Subject: Enquiry for a bar puller for CNC lathes

We buy tooling jointly for technical colleges, rail workshops and naval yards. Many of their CNC lathes have no bar feeder, so someone opens the door and moves the stock by hand for every part. We want to tender for a two-finger bar puller: a tool that sits in one turret station, takes hold of the bar's end and draws it out of the open chuck. We expect to order about 2,000 a year.

It must take bars of 0 to 42 mm. The heaviest is a metre of 42 mm steel, 11 kg, which slides in the spindle liner. Bar ends may stand up to 15 mm inside the fingers. No turret has air or power, and some have no coolant supply. The smallest lathes trip above 2,000 N of axis thrust.

Our holders take 25 mm side-lock shanks to DIN 1835 B. Their screws press on flats 23 mm from the opposite side: one 12 mm long, centred 24 mm behind the holder's face, and one that begins 39 mm behind it. Ahead of that face the tool may reach 75 mm and sweep a 70 mm circle. It may weigh 1 kg.

Trainees must be able to set it for a new bar in the turret, with one hand tool, in steps of 0.5 mm or finer, and see at a glance where the setting is locked. It will live in coolant and chips. A college workshop must be able to change a finger with hand tools, and all fixings should be catalogue parts.

Tenders are scored mainly on price, and offers above 200 euros each are unlikely to win. We assume an ordinary toolholder maker: sawing, turning, milling, grinding, erosion, presses and welding in house, with suppliers for castings, forgings, mouldings, springs, heat treatment, coatings and standard parts.

**Design reasoning**

**What the bar asks of the tips**

1. The 11 kg bar slides; the tool doesn't carry it. At a liner friction of 0.25 that takes 11 × 9.81 × 0.25 = 27 N. Starting it at 5 m/s² adds 55 N, so the heaviest bar needs about 82 N of pull. Smaller bars need less.

2. The lathe supplies the motion. A coolant piston could close the fingers, but some turrets have no coolant, and it would add seals and cost. So the gap is set slightly under the bar's diameter, and the turret pushes the fingers over the bar. They spring apart and grip, and after the draw the closed chuck holds the bar while they are dragged off.

**Opening 42 mm inside a 70 mm circle**

3. The fingers swing. Sliding jaws must each travel 21 mm, which leaves 35 − 21 = 14 mm of guide inside the circle. They would fit, but the ways would be ground, short and open to chips. Pivots are cheaper and tolerate dirt better.

4. The pivots stand 19 mm off the axis, so a 6 mm eye radius stays inside a 51 mm body. The biting edge lies 36 mm ahead of the pivot and 6.4 mm inboard. A swing of 35° moves the gap from 0 to 42.6 mm. The widest sweep, at the knees when open, is about 62.5 mm.

5. Each finger is a bell crank with a 12.5 mm inward arm. Its 5 mm nose comes within 0.2 mm of the setting rod's groove root, so a longer arm would touch.

**The blade is the gripping spring**

6. A disc-spring stack behind rigid fingers would also grip, but it adds pieces that must work among chips. I let the blades bend. Each tip, with arm, pin and collar, is estimated at 780 N/mm, still to be tested. A gap set 0.72 mm under gives 0.36 × 780 = 280 N per tip and 2 × 0.15 × 280 = 84 N of pull. That only just covers the 42 mm bar, so it gets twice the interference: 2 × 0.15 × 560 = 168 N, of which I count on 150 N.

7. The design load is 750 N outward on each tip: 0.75 mm × 780 = 585 N, plus an allowance for the thrust of pushing on. The blade tapers from about 4.1 mm near the head's face to 3.1 mm at the knee, and is 10 mm wide. Near its root the stress is 750 × 23 / (10 × 4.1² / 6) = 615 MPa, before the notch effect of the corner. This calls for 42CrMo4 hardened to 48 HRC. The peak is put at 750 MPa; the blade's fatigue life, at one grip or more per part, isn't shown and has to be worked out before release.

8. The lead-in is a 30° ramp that curves into a 48° entry. On a 42 mm bar the finger leans out 12°, so the ramp stands at 42°. With a friction angle of 8.5°, pushing on takes 2 × 560 × tan 50.5° = 1.4 kN. The steeper entry raises my estimate to 1.6 kN.

**One screw sets both tips**

9. Separate screws would leave the trainee to centre the tips. One central rod with a collar moves both noses. Its 3 mm socket faces forward between the fingers, where a key reaches it in the turret.

10. The thread is M10 × 0.75. One turn changes the gap by about 4.3 mm, so twelve ticks on the face give 0.36 mm each. With the same ticks, M10 × 1.5 would give 0.72 mm and miss the 0.5 mm step.

11. The levers are worst at full opening: at 750 N each nose presses forward with 750 × 36.5 / 12.32 = 2,220 N, so the rod carries 4.4 kN. In its 7.6 mm groove that is 98 MPa. About 10 mm of full thread is still engaged there. The lead angle is about 1.4°, so the thread holds itself.

12. A catalogue M6 × 16 set screw presses its brass tip on the rod's plain journal, which spares the thread. A loose pad wouldn't turn with the screw, but it would have to be made; whether tightening the screw shifts the setting has to be tested. Its hole is tapped right through, and its axis lies 4.5 mm behind the O-ring's groove, which leaves 4.5 − 3 = 1.5 mm between them; 1 mm further forward only 0.5 mm would be left. It takes the same 3 mm key, 3.5 mm inside the ring. A clear-anodised aluminium ring surrounds its hole and shows the locking point against the blackened steel. The ring carries no load and costs one extra piece.

13. A light coil spring holds each finger open against the collar. Pivot, nose and thread therefore take up their play in the direction of the grip, whichever way the turret stands.

**A body that lets the collar in**

14. The 19.4 mm collar can't pass the 10 mm hole in the face, so the body splits into shank and head. A front cap would put its screws among the chips. Four M4 screws enter from the rear instead, their heads 1 mm below the shoulder. The grip pulls the rod forward and pushes the pivots back, so it closes this joint. A spigot centres the head, and a dowel clocks the fingers to the flats.

15. The mass limit allows steel. Shank and body as solid steel would weigh π/4 × (25² × 56 + 51² × 39) × 7.85 × 10⁻⁶ = 0.84 kg, and the hollows remove more than the blades add. I allow 0.8 kg.

16. The shank has the standard's 56 mm, and its flats are placed from the shoulder. At 52 mm it would save about 15 g, but leave the end flat 4 mm short.

**Coolant and chips**

17. An O-ring in the guide's mouth wipes the journal and protects thread, lock and closed stop. The head stays open: 2.3 mm round the collar lets chips be blown through from slot to slot. There are no cables or hoses.

**Making 2,000 a year under the price limit**

- Shank and head: 16MnCr5, turned from bar, milled, case-hardened and ground on the fits. The shank is hardened only behind the shoulder.
- Fingers: milled from flat bar. A forging would still need its eye, sides and ramp ground, and its die would be spread over only 4,000 pieces a year.
- Rod: 42CrMo4, turned and threaded, with a broached socket and a hardened collar face.
- Ring: turned from aluminium tube.
- Finger springs: coiled from stainless wire.
- Bought: 5 × 28 slotted spring pins, screws, dowel and O-ring. The pins need only reamed holes, which saves ground pins and retainers. Each is rated at 17.5 kN and sees about 2.3 kN from the grip.

**Assembly and service**

1. Slide the ring on the hub with retaining compound; fit dowel and O-ring.
2. Grease the rod and screw it to mid-travel.
3. Set the head over it and tighten the four screws with thread lock.
4. Put in the springs, slide each finger in from the side, and drive its pin.
5. Fit the lock screw; check both ends of travel and the centring of the tips.

To change a finger, drive out its pin with a drift. Only its coil spring comes loose with it.

**Check against the enquiry**

- Bars of 0 to 42 mm: the gap is met, at 0 to 42.6 mm; the thinnest bars stay open. If the rod stopped with the tips 0.15 mm apart, play might add 0.5 mm to the closed gap, and tolerances of ±0.2 mm on the guide's depth and ±0.1 mm on the journal's length another 0.3 / 0.75 × 4.3 = 1.7 mm, so at worst bars under about 3.1 mm couldn't be gripped with the normal interference. The guide's floor, which stops the rod, therefore lies (0.15 + 0.5 + 0.72) / 4.3 × 0.75 + 2 × 0.03 = 0.3 mm deeper than that, with both lengths held to ±0.03 mm, so that the tips can press on each other. Even without play that bends each by at most (0.36 / 0.75 × 4.3 − 0.15) / 2 = 0.96 mm, which takes 0.96 × 780 = 750 N, the design load. But pushing on takes an estimated 400 N, which on a 1 mm bar is 400 / 0.785 = 510 MPa, above mild steel's yield point. For such bars the lead-in or the interference must change, or the buyer must say which thinnest bar is really drawn.
- 11 kg bar: estimated 150 N against 82 N; to be tested.
- Bar 15 mm inside the fingers: met, 18.8 mm at the worst setting, closed.
- Thrust under 2,000 N: estimated 1.6 kN; to be tested.
- Holder: diameter (25 h6), flats (23 mm from the opposite side, one 12 mm long centred 24 mm behind the shoulder, one from 39 mm) and the standard length of 56 mm met.
- Reach 75 mm: met, 64.4 mm. Sweep 70 mm: met, about 62.5 mm.
- Mass 1 kg: met, 0.8 kg allowed.
- No supply, one key, setting in the turret: met; at gaps under about 4 mm the key's short end must go in from the side. Steps of 0.5 mm: met, 0.37 mm at worst.
- Visible lock: met by the ring.
- Coolant and chips: to be tested.
- Finger change with hand tools: met. Catalogue fixings: met for screws, pins and dowel, and for the lock by its brass-tipped set screw; test that tightening the screw doesn't shift the setting.
- 200 euros: not costed; the price at 2,000 a year has to be worked out before the tender. The passive grip, spring pins and bar stock serve it.

Weak spots: a 3 mm bar leaves only about 0.3 mm for all centring errors, of which the tips may take 0.2 mm, the biting edge marks the bar, and the head and the lock screw's socket must be blown clean. The buyer must be asked how closely the turret stations line up with the spindle, as the lead-in may have to be widened, and whether marks on the bar are allowed.

design.py (build123d, millimetres) builds the pieces and their assembly, and ends with product, the parts list, where each made piece names the folder of its shop programs. Its other words: bodies: what moves as one, the first standing still; joins: how the copies of a body hold; joints: a tree, each at 0 in the pose drawn; after: joints that move first; holds_by: the pair that keeps a setting, or hand, or load; stops: copies that meet at the end of a range; followers: pushed along until they touch; springs: their two ends; order: each copy with the way it comes from, and how far; show: about six seconds of the product at work; stands: false if it is held, hung or bolted down; mounted: what a wall, door or bench holds; comes_out: pulls right out; pushed: stays until it is moved on; part_of: the larger machine; yearly: how many are made in a year; spec: the ratings, loads, sizes and flows of such a product; tools: tool points with their payload; tolerances: datums, sizes and fits that matter, by piece.

FILE: design.py
"""Two-finger bar puller for a CNC lathe: bars of 0 to 42 mm, 25 mm side-lock shank.

Two bell-crank fingers turn on spring pins. Light coil springs hold them open, with their short arms against the collar of a threaded rod,
which a key sets from the front and a radial screw locks. The blades themselves are the gripping springs.
"""

import math

from build123d import *


# Body: heights from the shank's end
BODY_D = 51
SHANK_L = 56
LIP_L = 4
RING_L = 11
HEAD_L = 24
RING_Z = SHANK_L + LIP_L
HEAD_Z = RING_Z + RING_L
FACE_Z = HEAD_Z + HEAD_L
LEAD = 0.4  # chamfer on spigots, seats and bores
BREAK = 0.2  # broken edges
ROOT_R = 0.6  # inside corners of hardened pieces, and the chamfers that clear them
DRILL_POINT = 118  # degrees

# Shank: 25 h6 with two clamping flats, for a DIN 1835 B side-lock holder; the flats are placed from the shoulder
SHANK_D = 25
SHANK_CHAMFER = 1.2
WAIST_D = 24.7  # relieved between the two ground lands
WAIST_FROM, WAIST_TO = 19.5, 39.5
WAIST_RAMP = 45  # degrees
NECK_D, NECK_L, NECK_R = 24.6, 2.5, 1  # grinding undercut under the shoulder
LIP_R = 3
FLAT_DEPTH = 2  # leaves 23 to the opposite side; flanks at 45 degrees
FLAT_L, FLAT_BEHIND = 12, 24  # first flat: its length, and its middle behind the shoulder
END_FLAT_BEHIND = 39  # the second flat runs from here out to the end
FLAT_Z = SHANK_L - FLAT_BEHIND
END_FLAT_L = SHANK_L - END_FLAT_BEHIND
RING_BORE, RING_PLAY = 47, 0.1  # a slip fit, with room for retaining compound
HUB_D = RING_BORE - RING_PLAY  # seat of the ring
SPIGOT_L, SPIGOT_PLAY = 2.5, 0.04  # centres the head
SPIGOT_Z = HEAD_Z + SPIGOT_L
CENTRE_D = 5  # 60 degree centre hole for the grinder
GUIDE_D, GUIDE_L = 12, 17.8  # guides the rod's journal; its floor stops the rod 0.27 after the tips meet, so that they can press on each other
GUIDE_Z = SPIGOT_Z - GUIDE_L
NUT_TAP_L, NUT_DRILL_L, NUT_CORE_D = 19.5, 22, 9.3  # the rod's thread below that floor: greased, and blind; it breathes past the slack lock screw

# Seal: an O-ring in the guide's mouth wipes the journal, and keeps chips and coolant from thread, lock and stop
SEAL_BORE, SEAL_CORD = 11.5, 1.5  # ISO 3601, NBR
GLAND_D, GLAND_W, GLAND_BEHIND = 14.4, 2, 1.2  # squeezes it by 18%
SEAL_Z = SPIGOT_Z - GLAND_BEHIND - GLAND_W / 2

# Joint between shank and head
BOLT_D, BOLT_PITCH, BOLT_L = 4, 0.7, 16  # ISO 4762 M4 x 16
BOLT_HEAD_D, BOLT_HEAD_L, BOLT_KEY = 7, 4, 3
BOLT_CIRCLE, BOLT_COUNT, BOLT_START = 36, 4, 45  # between the slots
BOLT_HOLE_D, BOLT_SINK_D, BOLT_SINK_L = 4.5, 8, 5  # the heads lie below the shoulder
BOLT_TAP_L, BOLT_DRILL_L = 8, 10.5
HARDENED_DOWEL_PIN_D = 3  # ISO 8734, m6: clocks the fingers to the flats
HARDENED_DOWEL_PIN_L = 10
HARDENED_DOWEL_PIN_C = 0.5  # lead chamfer
DOWEL_Y, DOWEL_IN = 17, 6  # it stands on the floor of a reamed seat in the hub, and the head shuts it in
DOWEL_PILOT_D, DOWEL_PILOT_L = 2.7, 6.6
DOWEL_HOLE_D, DOWEL_HOLE_L = 3.2, 4.5  # in the head

# Head
HEAD_R = 2.5
PIVOT_X, PIVOT_BEHIND = 19, 12.5
PIVOT_Z = FACE_Z - PIVOT_BEHIND
BORE_D, BORE_L = 24, 18.3  # takes the spigot, and leaves room round the collar to blow chips through from slot to slot; its floor is the open stop
SLOT_W, SLOT_FROM = 10.2, 2.5  # the slot ends so far above the head's rear face
SLOT_R, SLOT_FLOOR_X, SLOT_FLOOR_R = 3.2, 14, 0.5
WINDOW_TO, WINDOW_FLOOR_X = 18, 10  # the arm's way from the slot into the bore
STEM_HOLE_D = 10  # the rod's stem and its socket look out of the face here
TICK_COUNT, TICK_FROM, TICK_TO = 12, 6.5, 10  # scale round the stem: each tick changes the gap by 0.36
TICK_W, TICK_DEPTH = 0.5, 0.22

# Finger spring: holds the finger open against the collar, so that pivot, nose and thread lie without play, as they do under the grip
COIL_D, COIL_WIRE, COIL_TURNS, COIL_FREE = 3.4, 0.5, 14, 18
COIL_ABOVE = 9.6  # its axis ahead of the pivot
COIL_HOLE_D, COIL_FLOOR_X = 3.6, 6.3  # its pocket in the slot's floor
COIL_Z = PIVOT_Z + COIL_ABOVE

# Ring
RING_HOLE_D = 7
RING_END_PLAY = 0.15  # lets the head seat on the hub

# Pivot pin: ISO 8752
SPRING_PIN_D = 5  # nominal diameter: that of the reamed hole
SPRING_PIN_L = 28  # length
SPRING_PIN_WALL = 1  # wall thickness
SPRING_PIN_CHAMFER = 1  # length of the tapered ends
SPRING_PIN_SLOT = 0.6  # slot width, fitted

# Finger: about its pivot, x outward, y toward the tip
FINGER_W = 10
EYE_R, EYE_D = 6, 5.2  # ground; it turns freely on the slotted pin, which springs back between the slot's walls, and the coil spring takes up its play
BACK_KNEE, BACK_KNEE_R = (5.1, 30.1), 3
BELLY_KNEE_X, BELLY_ROOT_X, BELLY_R = 2, 1.1, 3.2
BACK_SLOPE, BELLY_SLOPE = 37, 41  # degrees from the head's face to the inturned part, outside and inside
BITE = (-6.4, 36)  # the edge that bites the bar: ground sharp, and the blade's innermost point at every gap
RAMP_ANGLE, RAMP_L = 30, 0.9  # lead-in by which the bar's end spreads the fingers: a ground ramp up from the bite
ENTRY_ANGLE, ENTRY_R, CROWN_R = 48, 3, 0.4  # it curves into a steeper entry, which the bar meets while the blade is still unbent
SIDE_LEAD, SIDE_LEAD_ANGLE = 0.8, 30  # bevels on both sides of the tip let it go on from the side
CRADLE_R, CRADLE_ANGLE = 4, 35  # the blade's root curves on past level, and seats the coil spring
ARM_L, ARM_ANGLE = 12.5, 4  # the nose lies so many degrees behind the pivot
NOSE_D, ARM_WAIST_R = 5, (4, 8)  # the waist, in front and behind, lets the nose rock under the collar
NOSE = Vector(-ARM_L, 0).rotate(Axis.Z, ARM_ANGLE)
CRADLE = (-math.sqrt((EYE_R + CRADLE_R) ** 2 - COIL_ABOVE**2), COIL_ABOVE)
COIL_END_X = PIVOT_X + CRADLE[0] + math.sqrt(CRADLE_R**2 - (COIL_D / 2) ** 2)
COIL_L = COIL_END_X - COIL_FLOOR_X

# Setting rod: about the collar's rear face, which bears on the noses; one turn changes the gap by 4.3
ROD_D, ROD_PITCH, THREAD_L = 10, 0.75, 16  # M10 x 0.75
COLLAR_D, COLLAR_L = 19.4, 2.2
GROOVE_D, GROOVE_W, GROOVE_R = 7.6, 5.1, 0.8  # its rear flank is only the journal's rim: it stands 0.2 to 1 clear, and frees a finger that sticks
JOURNAL_D, JOURNAL_TO = GUIDE_D - 0.06, 23.7  # plain under seal and lock at every setting
JOURNAL_LEAD, JOURNAL_LEAD_ANGLE = 0.4, 20  # eases it through the seal
RELIEF_D, RELIEF_L = 8.8, 2.1
STEM_D, STEM_TO, STEM_ROOT_R = STEM_HOLE_D - 0.2, 11.1, 0.5  # it stays in its hole at every setting
SOCKET_AF, SOCKET_L = 3.05, 4  # for a 3 mm hexagon key, ISO 2936, as the lock screw
SOCKET_PILOT_D, SOCKET_PILOT_L, SOCKET_MOUTH_D = 3, 5.5, 4.2
INDEX_D, INDEX_L, INDEX_X = 1, 0.3, 3.3  # the dot that is read against the scale
THREAD_TOP = -JOURNAL_TO - RELIEF_L
ROD_END = THREAD_TOP - THREAD_L
ROD_Z = PIVOT_Z + NOSE.Y + NOSE_D / 2
ROD_FORWARD = HEAD_Z + BORE_L - (ROD_Z + COLLAR_L)

# Lock: a set screw presses its brass tip on the rod's plain journal, which spares the thread
LOCK_D, LOCK_PITCH, LOCK_KEY = 6, 1, 3
LOCK_Z = HEAD_Z - 5.2  # leaves 1.5 between its thread and the seal's groove
LOCK_L = 16  # with the tip
LOCK_TIP_D, LOCK_TIP_L = 4, 2
LOCK_TOP = JOURNAL_D / 2 + LOCK_L

UP = (Align.CENTER, Align.CENTER, Align.MIN)
DOWN = (Align.CENTER, Align.CENTER, Align.MAX)


def tan(degrees):
    return math.tan(math.radians(degrees))


def point_length(d):
    return d / 2 / tan(DRILL_POINT / 2)


def heading(degrees):
    """The unit vector so many degrees outward from the finger's length."""
    return Vector(0, 1).rotate(Axis.Z, -degrees)


def crossing(a, a_way, b, b_way):
    """Where the line through a meets the line through b."""
    return Vector(a) + a_way * ((Vector(b) - Vector(a)).cross(b_way).Z / a_way.cross(b_way).Z)


def corners(sketch, *places):
    """The sketch's vertices nearest to these places."""
    return [sketch.vertices().sort_by_distance(place)[0] for place in places]


def drilled(plane, d, depth, mouth=0):
    """Cuts a blind hole with its drill point, and a chamfered mouth, into the piece that is being built."""
    with BuildSketch(Plane(plane.origin, plane.x_dir, -plane.y_dir)) as profile:
        rim = [(d / 2 + mouth, 0), (d / 2, mouth)] if mouth else [(d / 2, 0)]
        Polygon((0, 0), *rim, (d / 2, depth), (0, depth + point_length(d)), align=None)
    revolve(profile.sketch, Axis(plane.origin, plane.z_dir), mode=Mode.SUBTRACT)


def bolt_places():
    return [(p.position.X, p.position.Y) for p in PolarLocations(BOLT_CIRCLE / 2, BOLT_COUNT, BOLT_START).local_locations]


def shank_outline(stock=0):
    """(radius, z) along the shank, from its end to the shoulder, with stock on the lands."""
    r, waist, neck = SHANK_D / 2 + stock, WAIST_D / 2, NECK_D / 2
    waist_ramp, neck_ramp = (r - waist) / tan(WAIST_RAMP), (r - neck) / tan(WAIST_RAMP)
    neck_from = SHANK_L - NECK_L + (SHANK_D - NECK_D) / 2 / tan(WAIST_RAMP)
    return [(SHANK_D / 2 - SHANK_CHAMFER, 0), (r, SHANK_CHAMFER + stock), (r, WAIST_FROM - waist_ramp), (waist, WAIST_FROM), (waist, WAIST_TO),
            (r, WAIST_TO + waist_ramp), (r, neck_from - neck_ramp), (neck, neck_from), (neck, SHANK_L)]


def make_shank():
    spigot_r, guide_r, core_r, nut_r = (BORE_D - SPIGOT_PLAY) / 2, GUIDE_D / 2, NUT_CORE_D / 2, ROD_D / 2
    tapped, cored = GUIDE_Z - NUT_TAP_L, GUIDE_Z - NUT_DRILL_L
    with BuildPart() as shank:
        with BuildSketch(Plane.XZ) as profile:
            Polygon((0, CENTRE_D / 2 / tan(30)), (CENTRE_D / 2, 0), *shank_outline(), (BODY_D / 2, SHANK_L), (BODY_D / 2, RING_Z), (HUB_D / 2, RING_Z),
                    (HUB_D / 2, HEAD_Z - LEAD), (HUB_D / 2 - LEAD, HEAD_Z), (spigot_r, HEAD_Z), (spigot_r, SPIGOT_Z - LEAD), (spigot_r - LEAD, SPIGOT_Z),
                    (guide_r + LEAD, SPIGOT_Z), (guide_r, SPIGOT_Z - LEAD), (guide_r, GUIDE_Z), (nut_r, GUIDE_Z), (nut_r, tapped), (core_r, tapped),
                    (core_r, cored), (0, cored - point_length(NUT_CORE_D)), align=None)
            with Locations((0, SEAL_Z)):
                Rectangle(GLAND_D, GLAND_W, mode=Mode.SUBTRACT)
            fillet(corners(profile, (BODY_D / 2, SHANK_L)), LIP_R)
            fillet(corners(profile, (NECK_D / 2, SHANK_L)), NECK_R)
            fillet(corners(profile, (HUB_D / 2, RING_Z), (spigot_r, HEAD_Z)), ROOT_R)
        revolve(axis=Axis.Z)
        with BuildSketch(Plane.YZ):
            for middle, length in ((FLAT_Z, FLAT_L), (0, 2 * END_FLAT_L)):
                with Locations((SHANK_D / 2, middle)):
                    Trapezoid(length + 4 * FLAT_DEPTH, 2 * FLAT_DEPTH, 45, rotation=90)
        extrude(amount=SHANK_D / 2, both=True, mode=Mode.SUBTRACT)
        with Locations(Plane.XY.offset(SHANK_L)), Locations(*bolt_places()):
            Cylinder(BOLT_SINK_D / 2, BOLT_SINK_L, align=UP, mode=Mode.SUBTRACT)
            Cylinder(BOLT_HOLE_D / 2, HEAD_Z - SHANK_L, align=UP, mode=Mode.SUBTRACT)
        drilled(Plane((0, DOWEL_Y, HEAD_Z), (1, 0, 0), (0, 0, -1)), DOWEL_PILOT_D, DOWEL_PILOT_L, LEAD)
        with Locations((0, DOWEL_Y, HEAD_Z)):
            Cylinder(HARDENED_DOWEL_PIN_D / 2, DOWEL_IN, align=DOWN, mode=Mode.SUBTRACT)
        with Locations(Plane.XZ * Location((0, LOCK_Z))):
            Cylinder(LOCK_D / 2, BODY_D / 2, align=UP, mode=Mode.SUBTRACT)
    return shank.part


def make_head():
    bore_r, pivot_z = BORE_D / 2, HEAD_L - PIVOT_BEHIND
    with BuildPart() as head:
        with BuildSketch(Plane.XZ) as profile:
            Polygon((bore_r + ROOT_R, 0), (BODY_D / 2, 0), (BODY_D / 2, HEAD_L), (STEM_HOLE_D / 2, HEAD_L), (STEM_HOLE_D / 2, BORE_L),
                    (bore_r, BORE_L), (bore_r, ROOT_R), align=None)
            chamfer(corners(profile, (STEM_HOLE_D / 2, HEAD_L), (STEM_HOLE_D / 2, BORE_L)), LEAD)
            fillet(corners(profile, (BODY_D / 2, HEAD_L)), HEAD_R)
            fillet(corners(profile, (bore_r, BORE_L)), ROOT_R)
        revolve(axis=Axis.Z)
        with BuildPart(mode=Mode.PRIVATE) as slot:
            for floor_x, top in ((SLOT_FLOOR_X, HEAD_L + SLOT_W), (WINDOW_FLOOR_X, WINDOW_TO)):
                with BuildSketch(Plane.YZ.offset(floor_x)), Locations((0, (SLOT_FROM + top) / 2)):
                    RectangleRounded(SLOT_W, top - SLOT_FROM, SLOT_R)
                extrude(amount=BODY_D / 2)
                fillet(slot.faces().sort_by(Axis.X)[0].edges(), SLOT_FLOOR_R)
            with BuildSketch(Plane.YZ.offset(COIL_FLOOR_X)), Locations((0, pivot_z + COIL_ABOVE)):
                Circle(COIL_HOLE_D / 2)
            extrude(amount=BODY_D / 2)
        with PolarLocations(0, 2):
            add(slot.part, mode=Mode.SUBTRACT)
        with BuildSketch(Plane.XY.offset(HEAD_L)), PolarLocations((TICK_FROM + TICK_TO) / 2, TICK_COUNT):
            SlotCenterToCenter(TICK_TO - TICK_FROM, TICK_W)
        extrude(amount=-TICK_DEPTH, taper=45, mode=Mode.SUBTRACT)
        with Locations(Plane.XZ), Locations((-PIVOT_X, pivot_z), (PIVOT_X, pivot_z)):
            Cylinder(SPRING_PIN_D / 2, BODY_D, mode=Mode.SUBTRACT)
        for x, y in bolt_places():
            drilled(Plane((x, y, 0)), BOLT_D - BOLT_PITCH, BOLT_DRILL_L)
        with Locations(*bolt_places()):
            Cylinder(BOLT_D / 2, BOLT_TAP_L, align=UP, mode=Mode.SUBTRACT)
        drilled(Plane((0, DOWEL_Y, 0)), DOWEL_HOLE_D, DOWEL_HOLE_L, LEAD)
    return head.part


def make_ring():
    bore_r, length = RING_BORE / 2, RING_L - RING_END_PLAY
    with BuildPart() as ring:
        with BuildSketch(Plane.XZ):
            Polygon((bore_r + ROOT_R, 0), (BODY_D / 2, 0), (BODY_D / 2, length), (bore_r + ROOT_R, length), (bore_r, length - ROOT_R), (bore_r, ROOT_R), align=None)
        revolve(axis=Axis.Z)
        with Locations(Plane.XZ * Location((0, LOCK_Z - RING_Z))):
            Cylinder(RING_HOLE_D / 2, BODY_D, align=UP, mode=Mode.SUBTRACT)
    return ring.part


def finger_outline(stock=0):
    """The finger seen along its pin, with stock on the ramp."""
    belly, ramp, entry = heading(90 + BELLY_SLOPE), heading(RAMP_ANGLE), heading(ENTRY_ANGLE)
    on_ramp, ramp_top = Vector(BITE) + heading(RAMP_ANGLE - 90) * stock, Vector(BITE) + ramp * RAMP_L
    bite, entry_foot = crossing(on_ramp, ramp, BITE, belly), crossing(on_ramp, ramp, ramp_top, entry)
    crown = crossing(ramp_top, entry, BACK_KNEE, heading(90 + BACK_SLOPE))
    belly_knee = crossing(BITE, belly, (BELLY_KNEE_X, 0), heading(0))
    lip = Vector(CRADLE) + heading(90 - CRADLE_ANGLE) * CRADLE_R
    lip_foot = crossing(lip, heading(45), belly_knee, belly_knee - Vector(BELLY_ROOT_X, 0))
    heel = Vector(EYE_R, 0).rotate(Axis.Z, math.degrees(math.atan2(BACK_KNEE[1], BACK_KNEE[0]) - math.acos(EYE_R / math.hypot(*BACK_KNEE))))
    waists = []
    for way, radius in zip((-1, 1), ARM_WAIST_R):
        to_eye, to_nose = EYE_R + radius, NOSE_D / 2 + radius
        spread = math.degrees(math.acos((ARM_L**2 + to_eye**2 - to_nose**2) / (2 * ARM_L * to_eye)))
        waists.append(NOSE.normalized().rotate(Axis.Z, way * spread) * to_eye)
    with BuildSketch() as outline:
        Polygon((0, 0), waists[0], NOSE, waists[1], align=None)
        Polygon((0, 0), heel, BACK_KNEE, crown, entry_foot, bite, belly_knee, lip_foot, lip, CRADLE, align=None)
        for centre, radius in (*zip(waists, ARM_WAIST_R), (CRADLE, CRADLE_R)):
            with Locations(centre):
                Circle(radius, mode=Mode.SUBTRACT)
        with Locations(NOSE):
            Circle(NOSE_D / 2)
        Circle(EYE_R)
        fillet(corners(outline, belly_knee, lip_foot), BELLY_R)
        fillet(corners(outline, BACK_KNEE), BACK_KNEE_R)
        fillet(corners(outline, entry_foot), ENTRY_R)
        fillet(corners(outline, crown), CROWN_R)
        Circle(EYE_D / 2, mode=Mode.SUBTRACT)
    return outline.sketch


def tip_plane():
    """Through the bite, square to the tip's end: x points into the blade, y across it, and z along the end."""
    slant = (RAMP_ANGLE + ENTRY_ANGLE) / 2
    return Plane(Vector(BITE), x_dir=heading(slant + 90), z_dir=heading(slant))


def make_finger():
    with BuildPart() as finger:
        extrude(finger_outline(), amount=FINGER_W / 2, both=True)
        with BuildSketch(tip_plane()):
            Polygon((SIDE_LEAD, FINGER_W / 2), (-SIDE_LEAD, FINGER_W / 2), (-SIDE_LEAD, FINGER_W / 2 - 2 * SIDE_LEAD / tan(SIDE_LEAD_ANGLE)), align=None)
            mirror(about=Plane.XZ)
        extrude(amount=FINGER_W / 2, both=True, mode=Mode.SUBTRACT)
    return finger.part


def make_finger_spring():
    with BuildPart() as spring:
        Cylinder(COIL_D / 2, COIL_L, align=UP)
        Cylinder(COIL_D / 2 - COIL_WIRE, COIL_L, align=UP, mode=Mode.SUBTRACT)
    return spring.part


def make_setting_rod():
    collar_r, journal_r, stem_r, neck_r, relief_r = COLLAR_D / 2, JOURNAL_D / 2, STEM_D / 2, GROOVE_D / 2, RELIEF_D / 2
    with BuildPart() as rod:
        with BuildSketch(Plane.XZ) as profile:
            Polygon((0, ROD_END), (ROD_D / 2, ROD_END), (ROD_D / 2, THREAD_TOP), (relief_r, THREAD_TOP), (relief_r, -JOURNAL_TO),
                    (journal_r - JOURNAL_LEAD, -JOURNAL_TO), (journal_r, JOURNAL_LEAD / tan(JOURNAL_LEAD_ANGLE) - JOURNAL_TO), (journal_r, -GROOVE_W),
                    (neck_r, -GROOVE_W), (neck_r, 0), (collar_r, 0), (collar_r, COLLAR_L), (stem_r, COLLAR_L), (stem_r, STEM_TO), (0, STEM_TO), align=None)
            chamfer(corners(profile, (ROD_D / 2, ROD_END)), ROD_PITCH)
            chamfer(corners(profile, (journal_r, -GROOVE_W)), BREAK)
            chamfer(corners(profile, (collar_r, 0), (collar_r, COLLAR_L), (stem_r, STEM_TO)), LEAD)
            fillet(corners(profile, (neck_r, -GROOVE_W), (neck_r, 0)), GROOVE_R)
            fillet(corners(profile, (relief_r, -JOURNAL_TO)), ROOT_R)
            fillet(corners(profile, (stem_r, COLLAR_L)), STEM_ROOT_R)
        revolve(axis=Axis.Z)
        drilled(Plane((0, 0, STEM_TO), (1, 0, 0), (0, 0, -1)), SOCKET_PILOT_D, SOCKET_PILOT_L, (SOCKET_MOUTH_D - SOCKET_PILOT_D) / 2)
        with BuildSketch(Plane.XY.offset(STEM_TO)):
            RegularPolygon(SOCKET_AF / 2, 6, major_radius=False)
        extrude(amount=-SOCKET_L, mode=Mode.SUBTRACT)
        drilled(Plane((INDEX_X, 0, STEM_TO), (1, 0, 0), (0, 0, -1)), INDEX_D, INDEX_L)
    return rod.part


def make_rod_seal():
    with BuildPart() as seal:
        Torus((SEAL_BORE + SEAL_CORD) / 2, SEAL_CORD / 2)
    return seal.part


def make_spring_pin_pin():
    with BuildPart() as pin:
        with Locations((0, 0, -SPRING_PIN_L / 2)):
            Cylinder(SPRING_PIN_D / 2, SPRING_PIN_L)
            chamfer(pin.edges().filter_by(GeomType.CIRCLE), SPRING_PIN_CHAMFER, 0.5 * SPRING_PIN_WALL)
            Cylinder(SPRING_PIN_D / 2 - SPRING_PIN_WALL, SPRING_PIN_L, mode=Mode.SUBTRACT)
        with Locations((0, -SPRING_PIN_D / 2, -SPRING_PIN_L / 2)):
            Box(SPRING_PIN_SLOT, SPRING_PIN_D, SPRING_PIN_L, mode=Mode.SUBTRACT)
    return pin.part


def make_lock_screw():
    with BuildPart() as screw:
        Cylinder(LOCK_D / 2, LOCK_L - LOCK_TIP_L, align=DOWN)
        chamfer(screw.edges().filter_by(GeomType.CIRCLE).sort_by(Axis.Z)[0], 0.6 * LOCK_PITCH)
        with Locations((0, 0, -LOCK_L)):
            Cylinder(LOCK_TIP_D / 2, LOCK_TIP_L, align=UP)
        with BuildSketch():
            RegularPolygon(LOCK_KEY / 2, 6, major_radius=False)
        extrude(amount=-1.5 * LOCK_KEY, mode=Mode.SUBTRACT)
        Cone(0, 0.65 * LOCK_KEY, 0.65 * LOCK_KEY * tan(30), align=DOWN, mode=Mode.SUBTRACT)  # the socket's mouth
    return screw.part


def make_flange_screw():
    with BuildPart() as screw:
        Cylinder(BOLT_HEAD_D / 2, BOLT_HEAD_L, align=UP)
        Cylinder(BOLT_D / 2, BOLT_L, align=DOWN)
        rims = screw.edges().filter_by(GeomType.CIRCLE).sort_by(Axis.Z)
        chamfer([rims[0], rims[-1]], LEAD)
        with BuildSketch(Plane.XY.offset(BOLT_HEAD_L)):
            RegularPolygon(BOLT_KEY / 2, 6, major_radius=False)
        extrude(amount=-0.55 * BOLT_HEAD_L, mode=Mode.SUBTRACT)
    return screw.part


def make_hardened_dowel_pin_pin():
    with BuildPart() as pin:
        with Locations((0, 0, HARDENED_DOWEL_PIN_C)):
            Cylinder(HARDENED_DOWEL_PIN_D / 2, HARDENED_DOWEL_PIN_L - HARDENED_DOWEL_PIN_C, align=(Align.CENTER, Align.CENTER, Align.MIN))
        fillet(pin.edges().sort_by(Axis.Z)[-1], 0.08 * HARDENED_DOWEL_PIN_D)  # the end that is struck
        Cone(HARDENED_DOWEL_PIN_D / 2 - HARDENED_DOWEL_PIN_C * math.tan(math.radians(15)), HARDENED_DOWEL_PIN_D / 2, HARDENED_DOWEL_PIN_C, align=(Align.CENTER, Align.CENTER, Align.MIN))  # the lead
    return pin.part


if __name__ == "__main__":
    finger, spring, pin, flange_screw = make_finger(), make_finger_spring(), make_spring_pin_pin(), make_flange_screw()
    right = Location((PIVOT_X, 0, PIVOT_Z), (90, 0, 0))
    left = Rot(0, 0, 180) * right
    assembly = Compound(children=[
        Location((0, 0, 0)) * make_shank(),  # Shank-1
        Location((0, 0, RING_Z)) * make_ring(),  # Ring-1
        Location((0, 0, HEAD_Z)) * make_head(),  # Head-1
        Location((0, DOWEL_Y, HEAD_Z - DOWEL_IN)) * make_hardened_dowel_pin_pin(),  # Dowel-1
        *[Location((x, y, SHANK_L + BOLT_SINK_L), (180, 0, 0)) * flange_screw for x, y in bolt_places()],  # Flange screw, thread lock
        Location((0, 0, SEAL_Z)) * make_rod_seal(),  # Rod seal-1
        Location((0, 0, ROD_Z)) * make_setting_rod(),  # Setting rod-1
        *[Location((way * COIL_FLOOR_X, 0, COIL_Z), (0, way * 90, 0)) * spring for way in (-1, 1)],  # Finger spring
        *[side * finger for side in (left, right)],  # Finger
        *[side * Location((0, 0, SPRING_PIN_L / 2)) * pin for side in (left, right)],  # Pivot pin
        Location((0, -LOCK_TOP, LOCK_Z), (90, 0, 0)) * make_lock_screw(),  # Lock screw-1
    ])

TURN = 360 / ROD_PITCH  # degrees of the rod for each mm
# The fingers swing from where their tips meet to a gap a little over 42; the blades, which bend up to 0.75 on the bar, stand as rigid
SWING = [math.degrees(math.atan2(-BITE[0], BITE[1]) - math.asin(PIVOT_X / math.hypot(*BITE))),
         math.degrees(math.asin((ROD_Z + ROD_FORWARD - NOSE_D / 2 - PIVOT_Z) / ARM_L)) + ARM_ANGLE]
# Rigid tips stop the rod where they meet; real ones bend on until it reaches the guide's floor
SHUT, OPEN = (ARM_L * math.sin(math.radians(SWING[0] - ARM_ANGLE)) - NOSE.Y) * TURN, ROD_FORWARD * TURN
TIP_X, TIP_Z = PIVOT_X + BITE[0], PIVOT_Z + BITE[1]
# To set it in the turret: slacken the lock, close the tips on an offcut, take that out, close two ticks more, and lock.
# Each tip, with its pin and the collar, is a spring of about 780 N/mm. A gap 0.7 under a 25 bar grips with 280 N and pulls 80 N by friction alone, to which the bite adds.
# A 42 bar of 11 kg takes four ticks, and is pulled with 150 N. Pushing on takes 400 to 750 N at two ticks, and 1600 N at four.
# The lead-in takes a sharp bar end that overlaps a tip by 0.7 at a 3 bar, 0.8 at 6, 1.2 at 25 and 1.5 at 42;
# two ticks use 0.36 of that, and the rest is for a bar that stands off centre.
# The most is 1.5 under a bar of 6 or more, which bends the blades as this force does, to 750 MPa
GRIP = 750
FLANGE_SCREWS = [f"Flange screw, thread lock-{k + 1}" for k in range(BOLT_COUNT)]

# No motor, supply or cable: the lathe's turret does the pulling, and the bent blades hold without power.
product = {
    "name": "Two-finger bar puller for a CNC lathe, 0 to 42 mm",
    "yearly": 2000,
    "part_of": "CNC lathe",
    "stands": False,
    "mounted": ["Shank-1"],
    "pieces": {
        "Shank": {"folder": "shank", "material": "case-hardening steel 16MnCr5", "finish": "blackened steel",
                  "threads": [{"male": False, "d": ROD_D, "pitch": ROD_PITCH, "from": [0, 0, GUIDE_Z], "to": [0, 0, GUIDE_Z - NUT_TAP_L]},
                              {"male": False, "d": LOCK_D, "pitch": LOCK_PITCH, "from": [0, -HUB_D / 2, LOCK_Z], "to": [0, -GUIDE_D / 2, LOCK_Z]}]},
        "Head": {"folder": "head", "material": "case-hardening steel 16MnCr5", "finish": "blackened steel"},
        "Ring": {"folder": "ring", "material": "aluminium 6061-T6", "finish": "aluminium"},
        "Finger": {"folder": "finger", "material": "alloy steel 42CrMo4", "finish": "blackened steel"},
        "Setting rod": {"folder": "setting_rod", "material": "alloy steel 42CrMo4", "finish": "blackened steel",
                        "threads": [{"male": True, "d": ROD_D, "pitch": ROD_PITCH, "from": [0, 0, THREAD_TOP], "to": [0, 0, ROD_END]}]},
        "Finger spring": {"folder": "finger_spring", "material": "stainless steel 304", "finish": "stainless steel"},
        "Rod seal": {"bought": f"ORING {SEAL_BORE}x{SEAL_CORD}", "material": "rubber NBR", "finish": "black rubber"},
        "Pivot pin": {"bought": "slotted spring pin ISO 8752 5 x 28, heavy duty, 17.54 kN", "material": "spring steel", "finish": "oiled spring steel", "grams": 2.567},
        "Lock screw": {"bought": f"socket set screw with brass tip, M{LOCK_D} x {LOCK_L}", "material": "hardened steel, brass tip", "finish": "blackened steel",
                       "threads": [{"male": True, "d": LOCK_D, "pitch": LOCK_PITCH, "from": [0, 0, 0], "to": [0, 0, LOCK_TIP_L - LOCK_L]}]},
        "Flange screw, thread lock": {"bought": f"ISO4762 M{BOLT_D}x{BOLT_L}", "finish": "blackened steel"},
        "Dowel": {"bought": "hardened dowel pin 3 m6 x 10, steel, ISO 8734", "material": "hardened steel, 60 HRC", "finish": "ground steel", "grams": 0.55},
    },
    "bodies": {
        "body": ["Shank-1", "Head-1"],
        "lock": ["Lock screw-1"],
        "rod": ["Setting rod-1"],
        "left finger": ["Finger-1"],
        "right finger": ["Finger-2"],
    },
    # Lip and head trap the ring; the retaining compound keeps it from turning
    "joins": [["Ring-1", "Shank-1", "glue"], ["Pivot pin-1", "Head-1", "press"], ["Pivot pin-2", "Head-1", "press"]],
    "joints": [
        {"name": "lock", "type": "screw", "on": "body", "moves": "lock", "at": [0, -LOCK_TOP, LOCK_Z], "axis": [0, -1, 0], "pitch": LOCK_PITCH,
         "range": [0, 360 * LOCK_L / LOCK_PITCH], "comes_out": True},
        {"name": "setting", "type": "screw", "on": "body", "moves": "rod", "at": [0, 0, LOCK_Z], "axis": [0, 0, 1], "pitch": ROD_PITCH,
         "range": [SHUT, OPEN], "after": {"lock": 180}, "holds_by": ["Lock screw-1", "Setting rod-1"]},
        {"name": "left finger", "type": "hinge", "on": "body", "moves": "left finger", "at": [-PIVOT_X, 0, PIVOT_Z], "axis": [0, -1, 0], "range": SWING},
        {"name": "right finger", "type": "hinge", "on": "body", "moves": "right finger", "at": [PIVOT_X, 0, PIVOT_Z], "axis": [0, 1, 0], "range": SWING},
    ],
    # The groove takes the noses along both ways, and the springs keep them on its front flank
    "followers": [{"joint": "left finger", "between": ["Finger-1", "Setting rod-1"], "pushed": True},
                  {"joint": "right finger", "between": ["Finger-2", "Setting rod-1"], "pushed": True}],
    "springs": [{"copy": "Finger spring-1", "from": ["body", [-COIL_FLOOR_X, 0, COIL_Z]], "to": ["left finger", [-COIL_END_X, 0, COIL_Z]]},
                {"copy": "Finger spring-2", "from": ["body", [COIL_FLOOR_X, 0, COIL_Z]], "to": ["right finger", [COIL_END_X, 0, COIL_Z]]}],
    "stops": [{"joint": "setting", "at": SHUT, "between": ["Finger-1", "Finger-2"]},
              {"joint": "setting", "at": OPEN, "between": ["Setting rod-1", "Head-1"]},
              {"joint": "lock", "at": 0, "between": ["Lock screw-1", "Setting rod-1"]}],
    "tools": [{"on": "Finger-2", "at": [TIP_X, 0, TIP_Z], "payload_kg": 11}],
    "order": [
        {"put": ["Shank-1"]},
        {"put": ["Ring-1"], "from": [0, 0, 1], "travel": 20},
        {"put": ["Dowel-1"], "from": [0, 0, 1], "travel": 15},
        {"put": ["Rod seal-1"], "from": [0, 0, 1], "travel": 10},
        {"put": ["Setting rod-1"], "from": [0, 0, 1], "travel": 40},
        {"put": ["Head-1"], "from": [0, 0, 1], "travel": 25},
        {"put": FLANGE_SCREWS, "from": [0, 0, -1], "travel": 80},
        {"put": ["Finger spring-1"], "from": [-1, 0, 0], "travel": 25},
        {"put": ["Finger spring-2"], "from": [1, 0, 0], "travel": 25},
        {"put": ["Finger-1"], "from": [-1, 0, 0], "travel": 30},
        {"put": ["Finger-2"], "from": [1, 0, 0], "travel": 30},
        {"put": ["Pivot pin-1", "Pivot pin-2"], "from": [0, -1, 0], "travel": 45},
        {"put": ["Lock screw-1"], "from": [0, -1, 0], "travel": 25},
    ],
    "show": [
        {"move": {"lock": 180}, "seconds": 0.6},
        {"move": {"setting": SHUT + 60}, "seconds": 1.6},
        {"move": {"setting": OPEN}, "seconds": 2.4},
        {"move": {"setting": 0}, "seconds": 1.2},
        {"move": {"lock": 0}, "seconds": 0.6},
    ],
    "tolerances": {
        "Shank": {"general": "ISO 2768-mK", "datums": [[BOLT_CIRCLE / 2, 0, HEAD_Z], [BORE_D / 2, 0, HEAD_Z + SPIGOT_L / 2]],
                  "features": [*[{"at": [0, 0, z], "d": SHANK_D, "size": "h6", "position": 0.02, "ra": 0.4} for z in (WAIST_FROM / 2, (WAIST_TO + SHANK_L) / 2)],
                               {"at": [0, 0, HEAD_Z + SPIGOT_L / 2], "d": BORE_D - SPIGOT_PLAY, "size": "h6"},
                               {"at": [0, 0, RING_Z + RING_L / 2], "d": HUB_D, "size": "h8"},
                               *[{"at": [0, 0, z], "d": GUIDE_D, "size": "H8", "position": 0.04, "ra": 1.6} for z in (RING_Z, SPIGOT_Z - 2 * LEAD)],
                               {"at": [0, 0, SEAL_Z], "d": GLAND_D, "size": "H9"},
                               {"at": [0, DOWEL_Y, HEAD_Z - DOWEL_IN / 2], "d": HARDENED_DOWEL_PIN_D, "size": "H9", "position": 0.08},
                               {"at": [JOURNAL_D / 2 - 1.5 * JOURNAL_LEAD, 0, GUIDE_Z], "place": 0.03},
                               {"at": [BODY_D / 2 - LEAD, 0, RING_Z], "place": RING_END_PLAY / 2}]},
        "Head": {"general": "ISO 2768-fH", "datums": [[BOLT_CIRCLE / 2, 0, 0], [BORE_D / 2, 0, SPIGOT_L / 2]],
                 "features": [{"at": [0, 0, SPIGOT_L / 2], "d": BORE_D, "size": "H7"},
                              {"at": [0, 0, (BORE_L + HEAD_L) / 2], "d": STEM_HOLE_D, "size": "H12", "position": 0.06},
                              {"at": [0, DOWEL_Y, DOWEL_HOLE_L / 2], "d": DOWEL_HOLE_D, "size": "H12", "position": 0.08},
                              *[{"at": [x, y, PIVOT_Z - HEAD_Z], "d": SPRING_PIN_D, "size": "H9", "position": 0.05} for x in (-PIVOT_X, PIVOT_X) for y in (-SLOT_W, SLOT_W)],
                              *[{"at": [x, y, HEAD_L - PIVOT_BEHIND / 2], "place": 0.04} for x in (-PIVOT_X, PIVOT_X) for y in (-SLOT_W / 2, SLOT_W / 2)]]},
        "Ring": {"general": "ISO 2768-mK", "datums": [[BODY_D / 2 - LEAD, 0, 0], [RING_BORE / 2, 0, RING_L / 2]],
                 "features": [{"at": [0, 0, RING_L / 2], "d": RING_BORE, "size": "H9"},
                              {"at": [BODY_D / 2 - LEAD, 0, RING_L - RING_END_PLAY], "place": RING_END_PLAY / 3}]},
        # The ramp is ground to 0.03 in a fixture that holds eye and nose, so that the tips are centred within 0.2
        "Finger": {"general": "ISO 2768-fH", "datums": [[EYE_R - 1, 0, -FINGER_W / 2], [EYE_D / 2, 0, 0]],
                   "features": [{"at": [0, 0, 0], "d": EYE_D, "size": "H7", "ra": 0.4},
                                {"at": [EYE_R - 1, 0, FINGER_W / 2], "place": 0.02},
                                {"at": list(NOSE), "d": NOSE_D, "size": "js11"}]},
        "Setting rod": {"general": "ISO 2768-fH", "datums": [[(COLLAR_D + GROOVE_D) / 4, 0, 0], [JOURNAL_D / 2, 0, -JOURNAL_TO / 2]],
                        "features": [{"at": [0, 0, -JOURNAL_TO / 2], "d": JOURNAL_D, "size": "h8", "ra": 0.8},
                                     {"at": [JOURNAL_D / 2 - 1.5 * JOURNAL_LEAD, 0, -JOURNAL_TO], "place": 0.03},
                                     {"at": [0, 0, STEM_TO / 2], "d": STEM_D, "size": "h10", "position": 0.04}]},
    },
    "spec": {
        "work": [{"drive": "setting", "by": "hand", "out": "right finger", "travel": 33}],
        "size": [BODY_D, BODY_D, 120],
        "grams": 800,
        "loads": [{"on": "Finger-1", "newtons": GRIP, "way": [-1, 0, 0], "at": [-TIP_X, 0, TIP_Z]},
                  {"on": "Finger-2", "newtons": GRIP, "way": [1, 0, 0], "at": [TIP_X, 0, TIP_Z]}],
    },
}
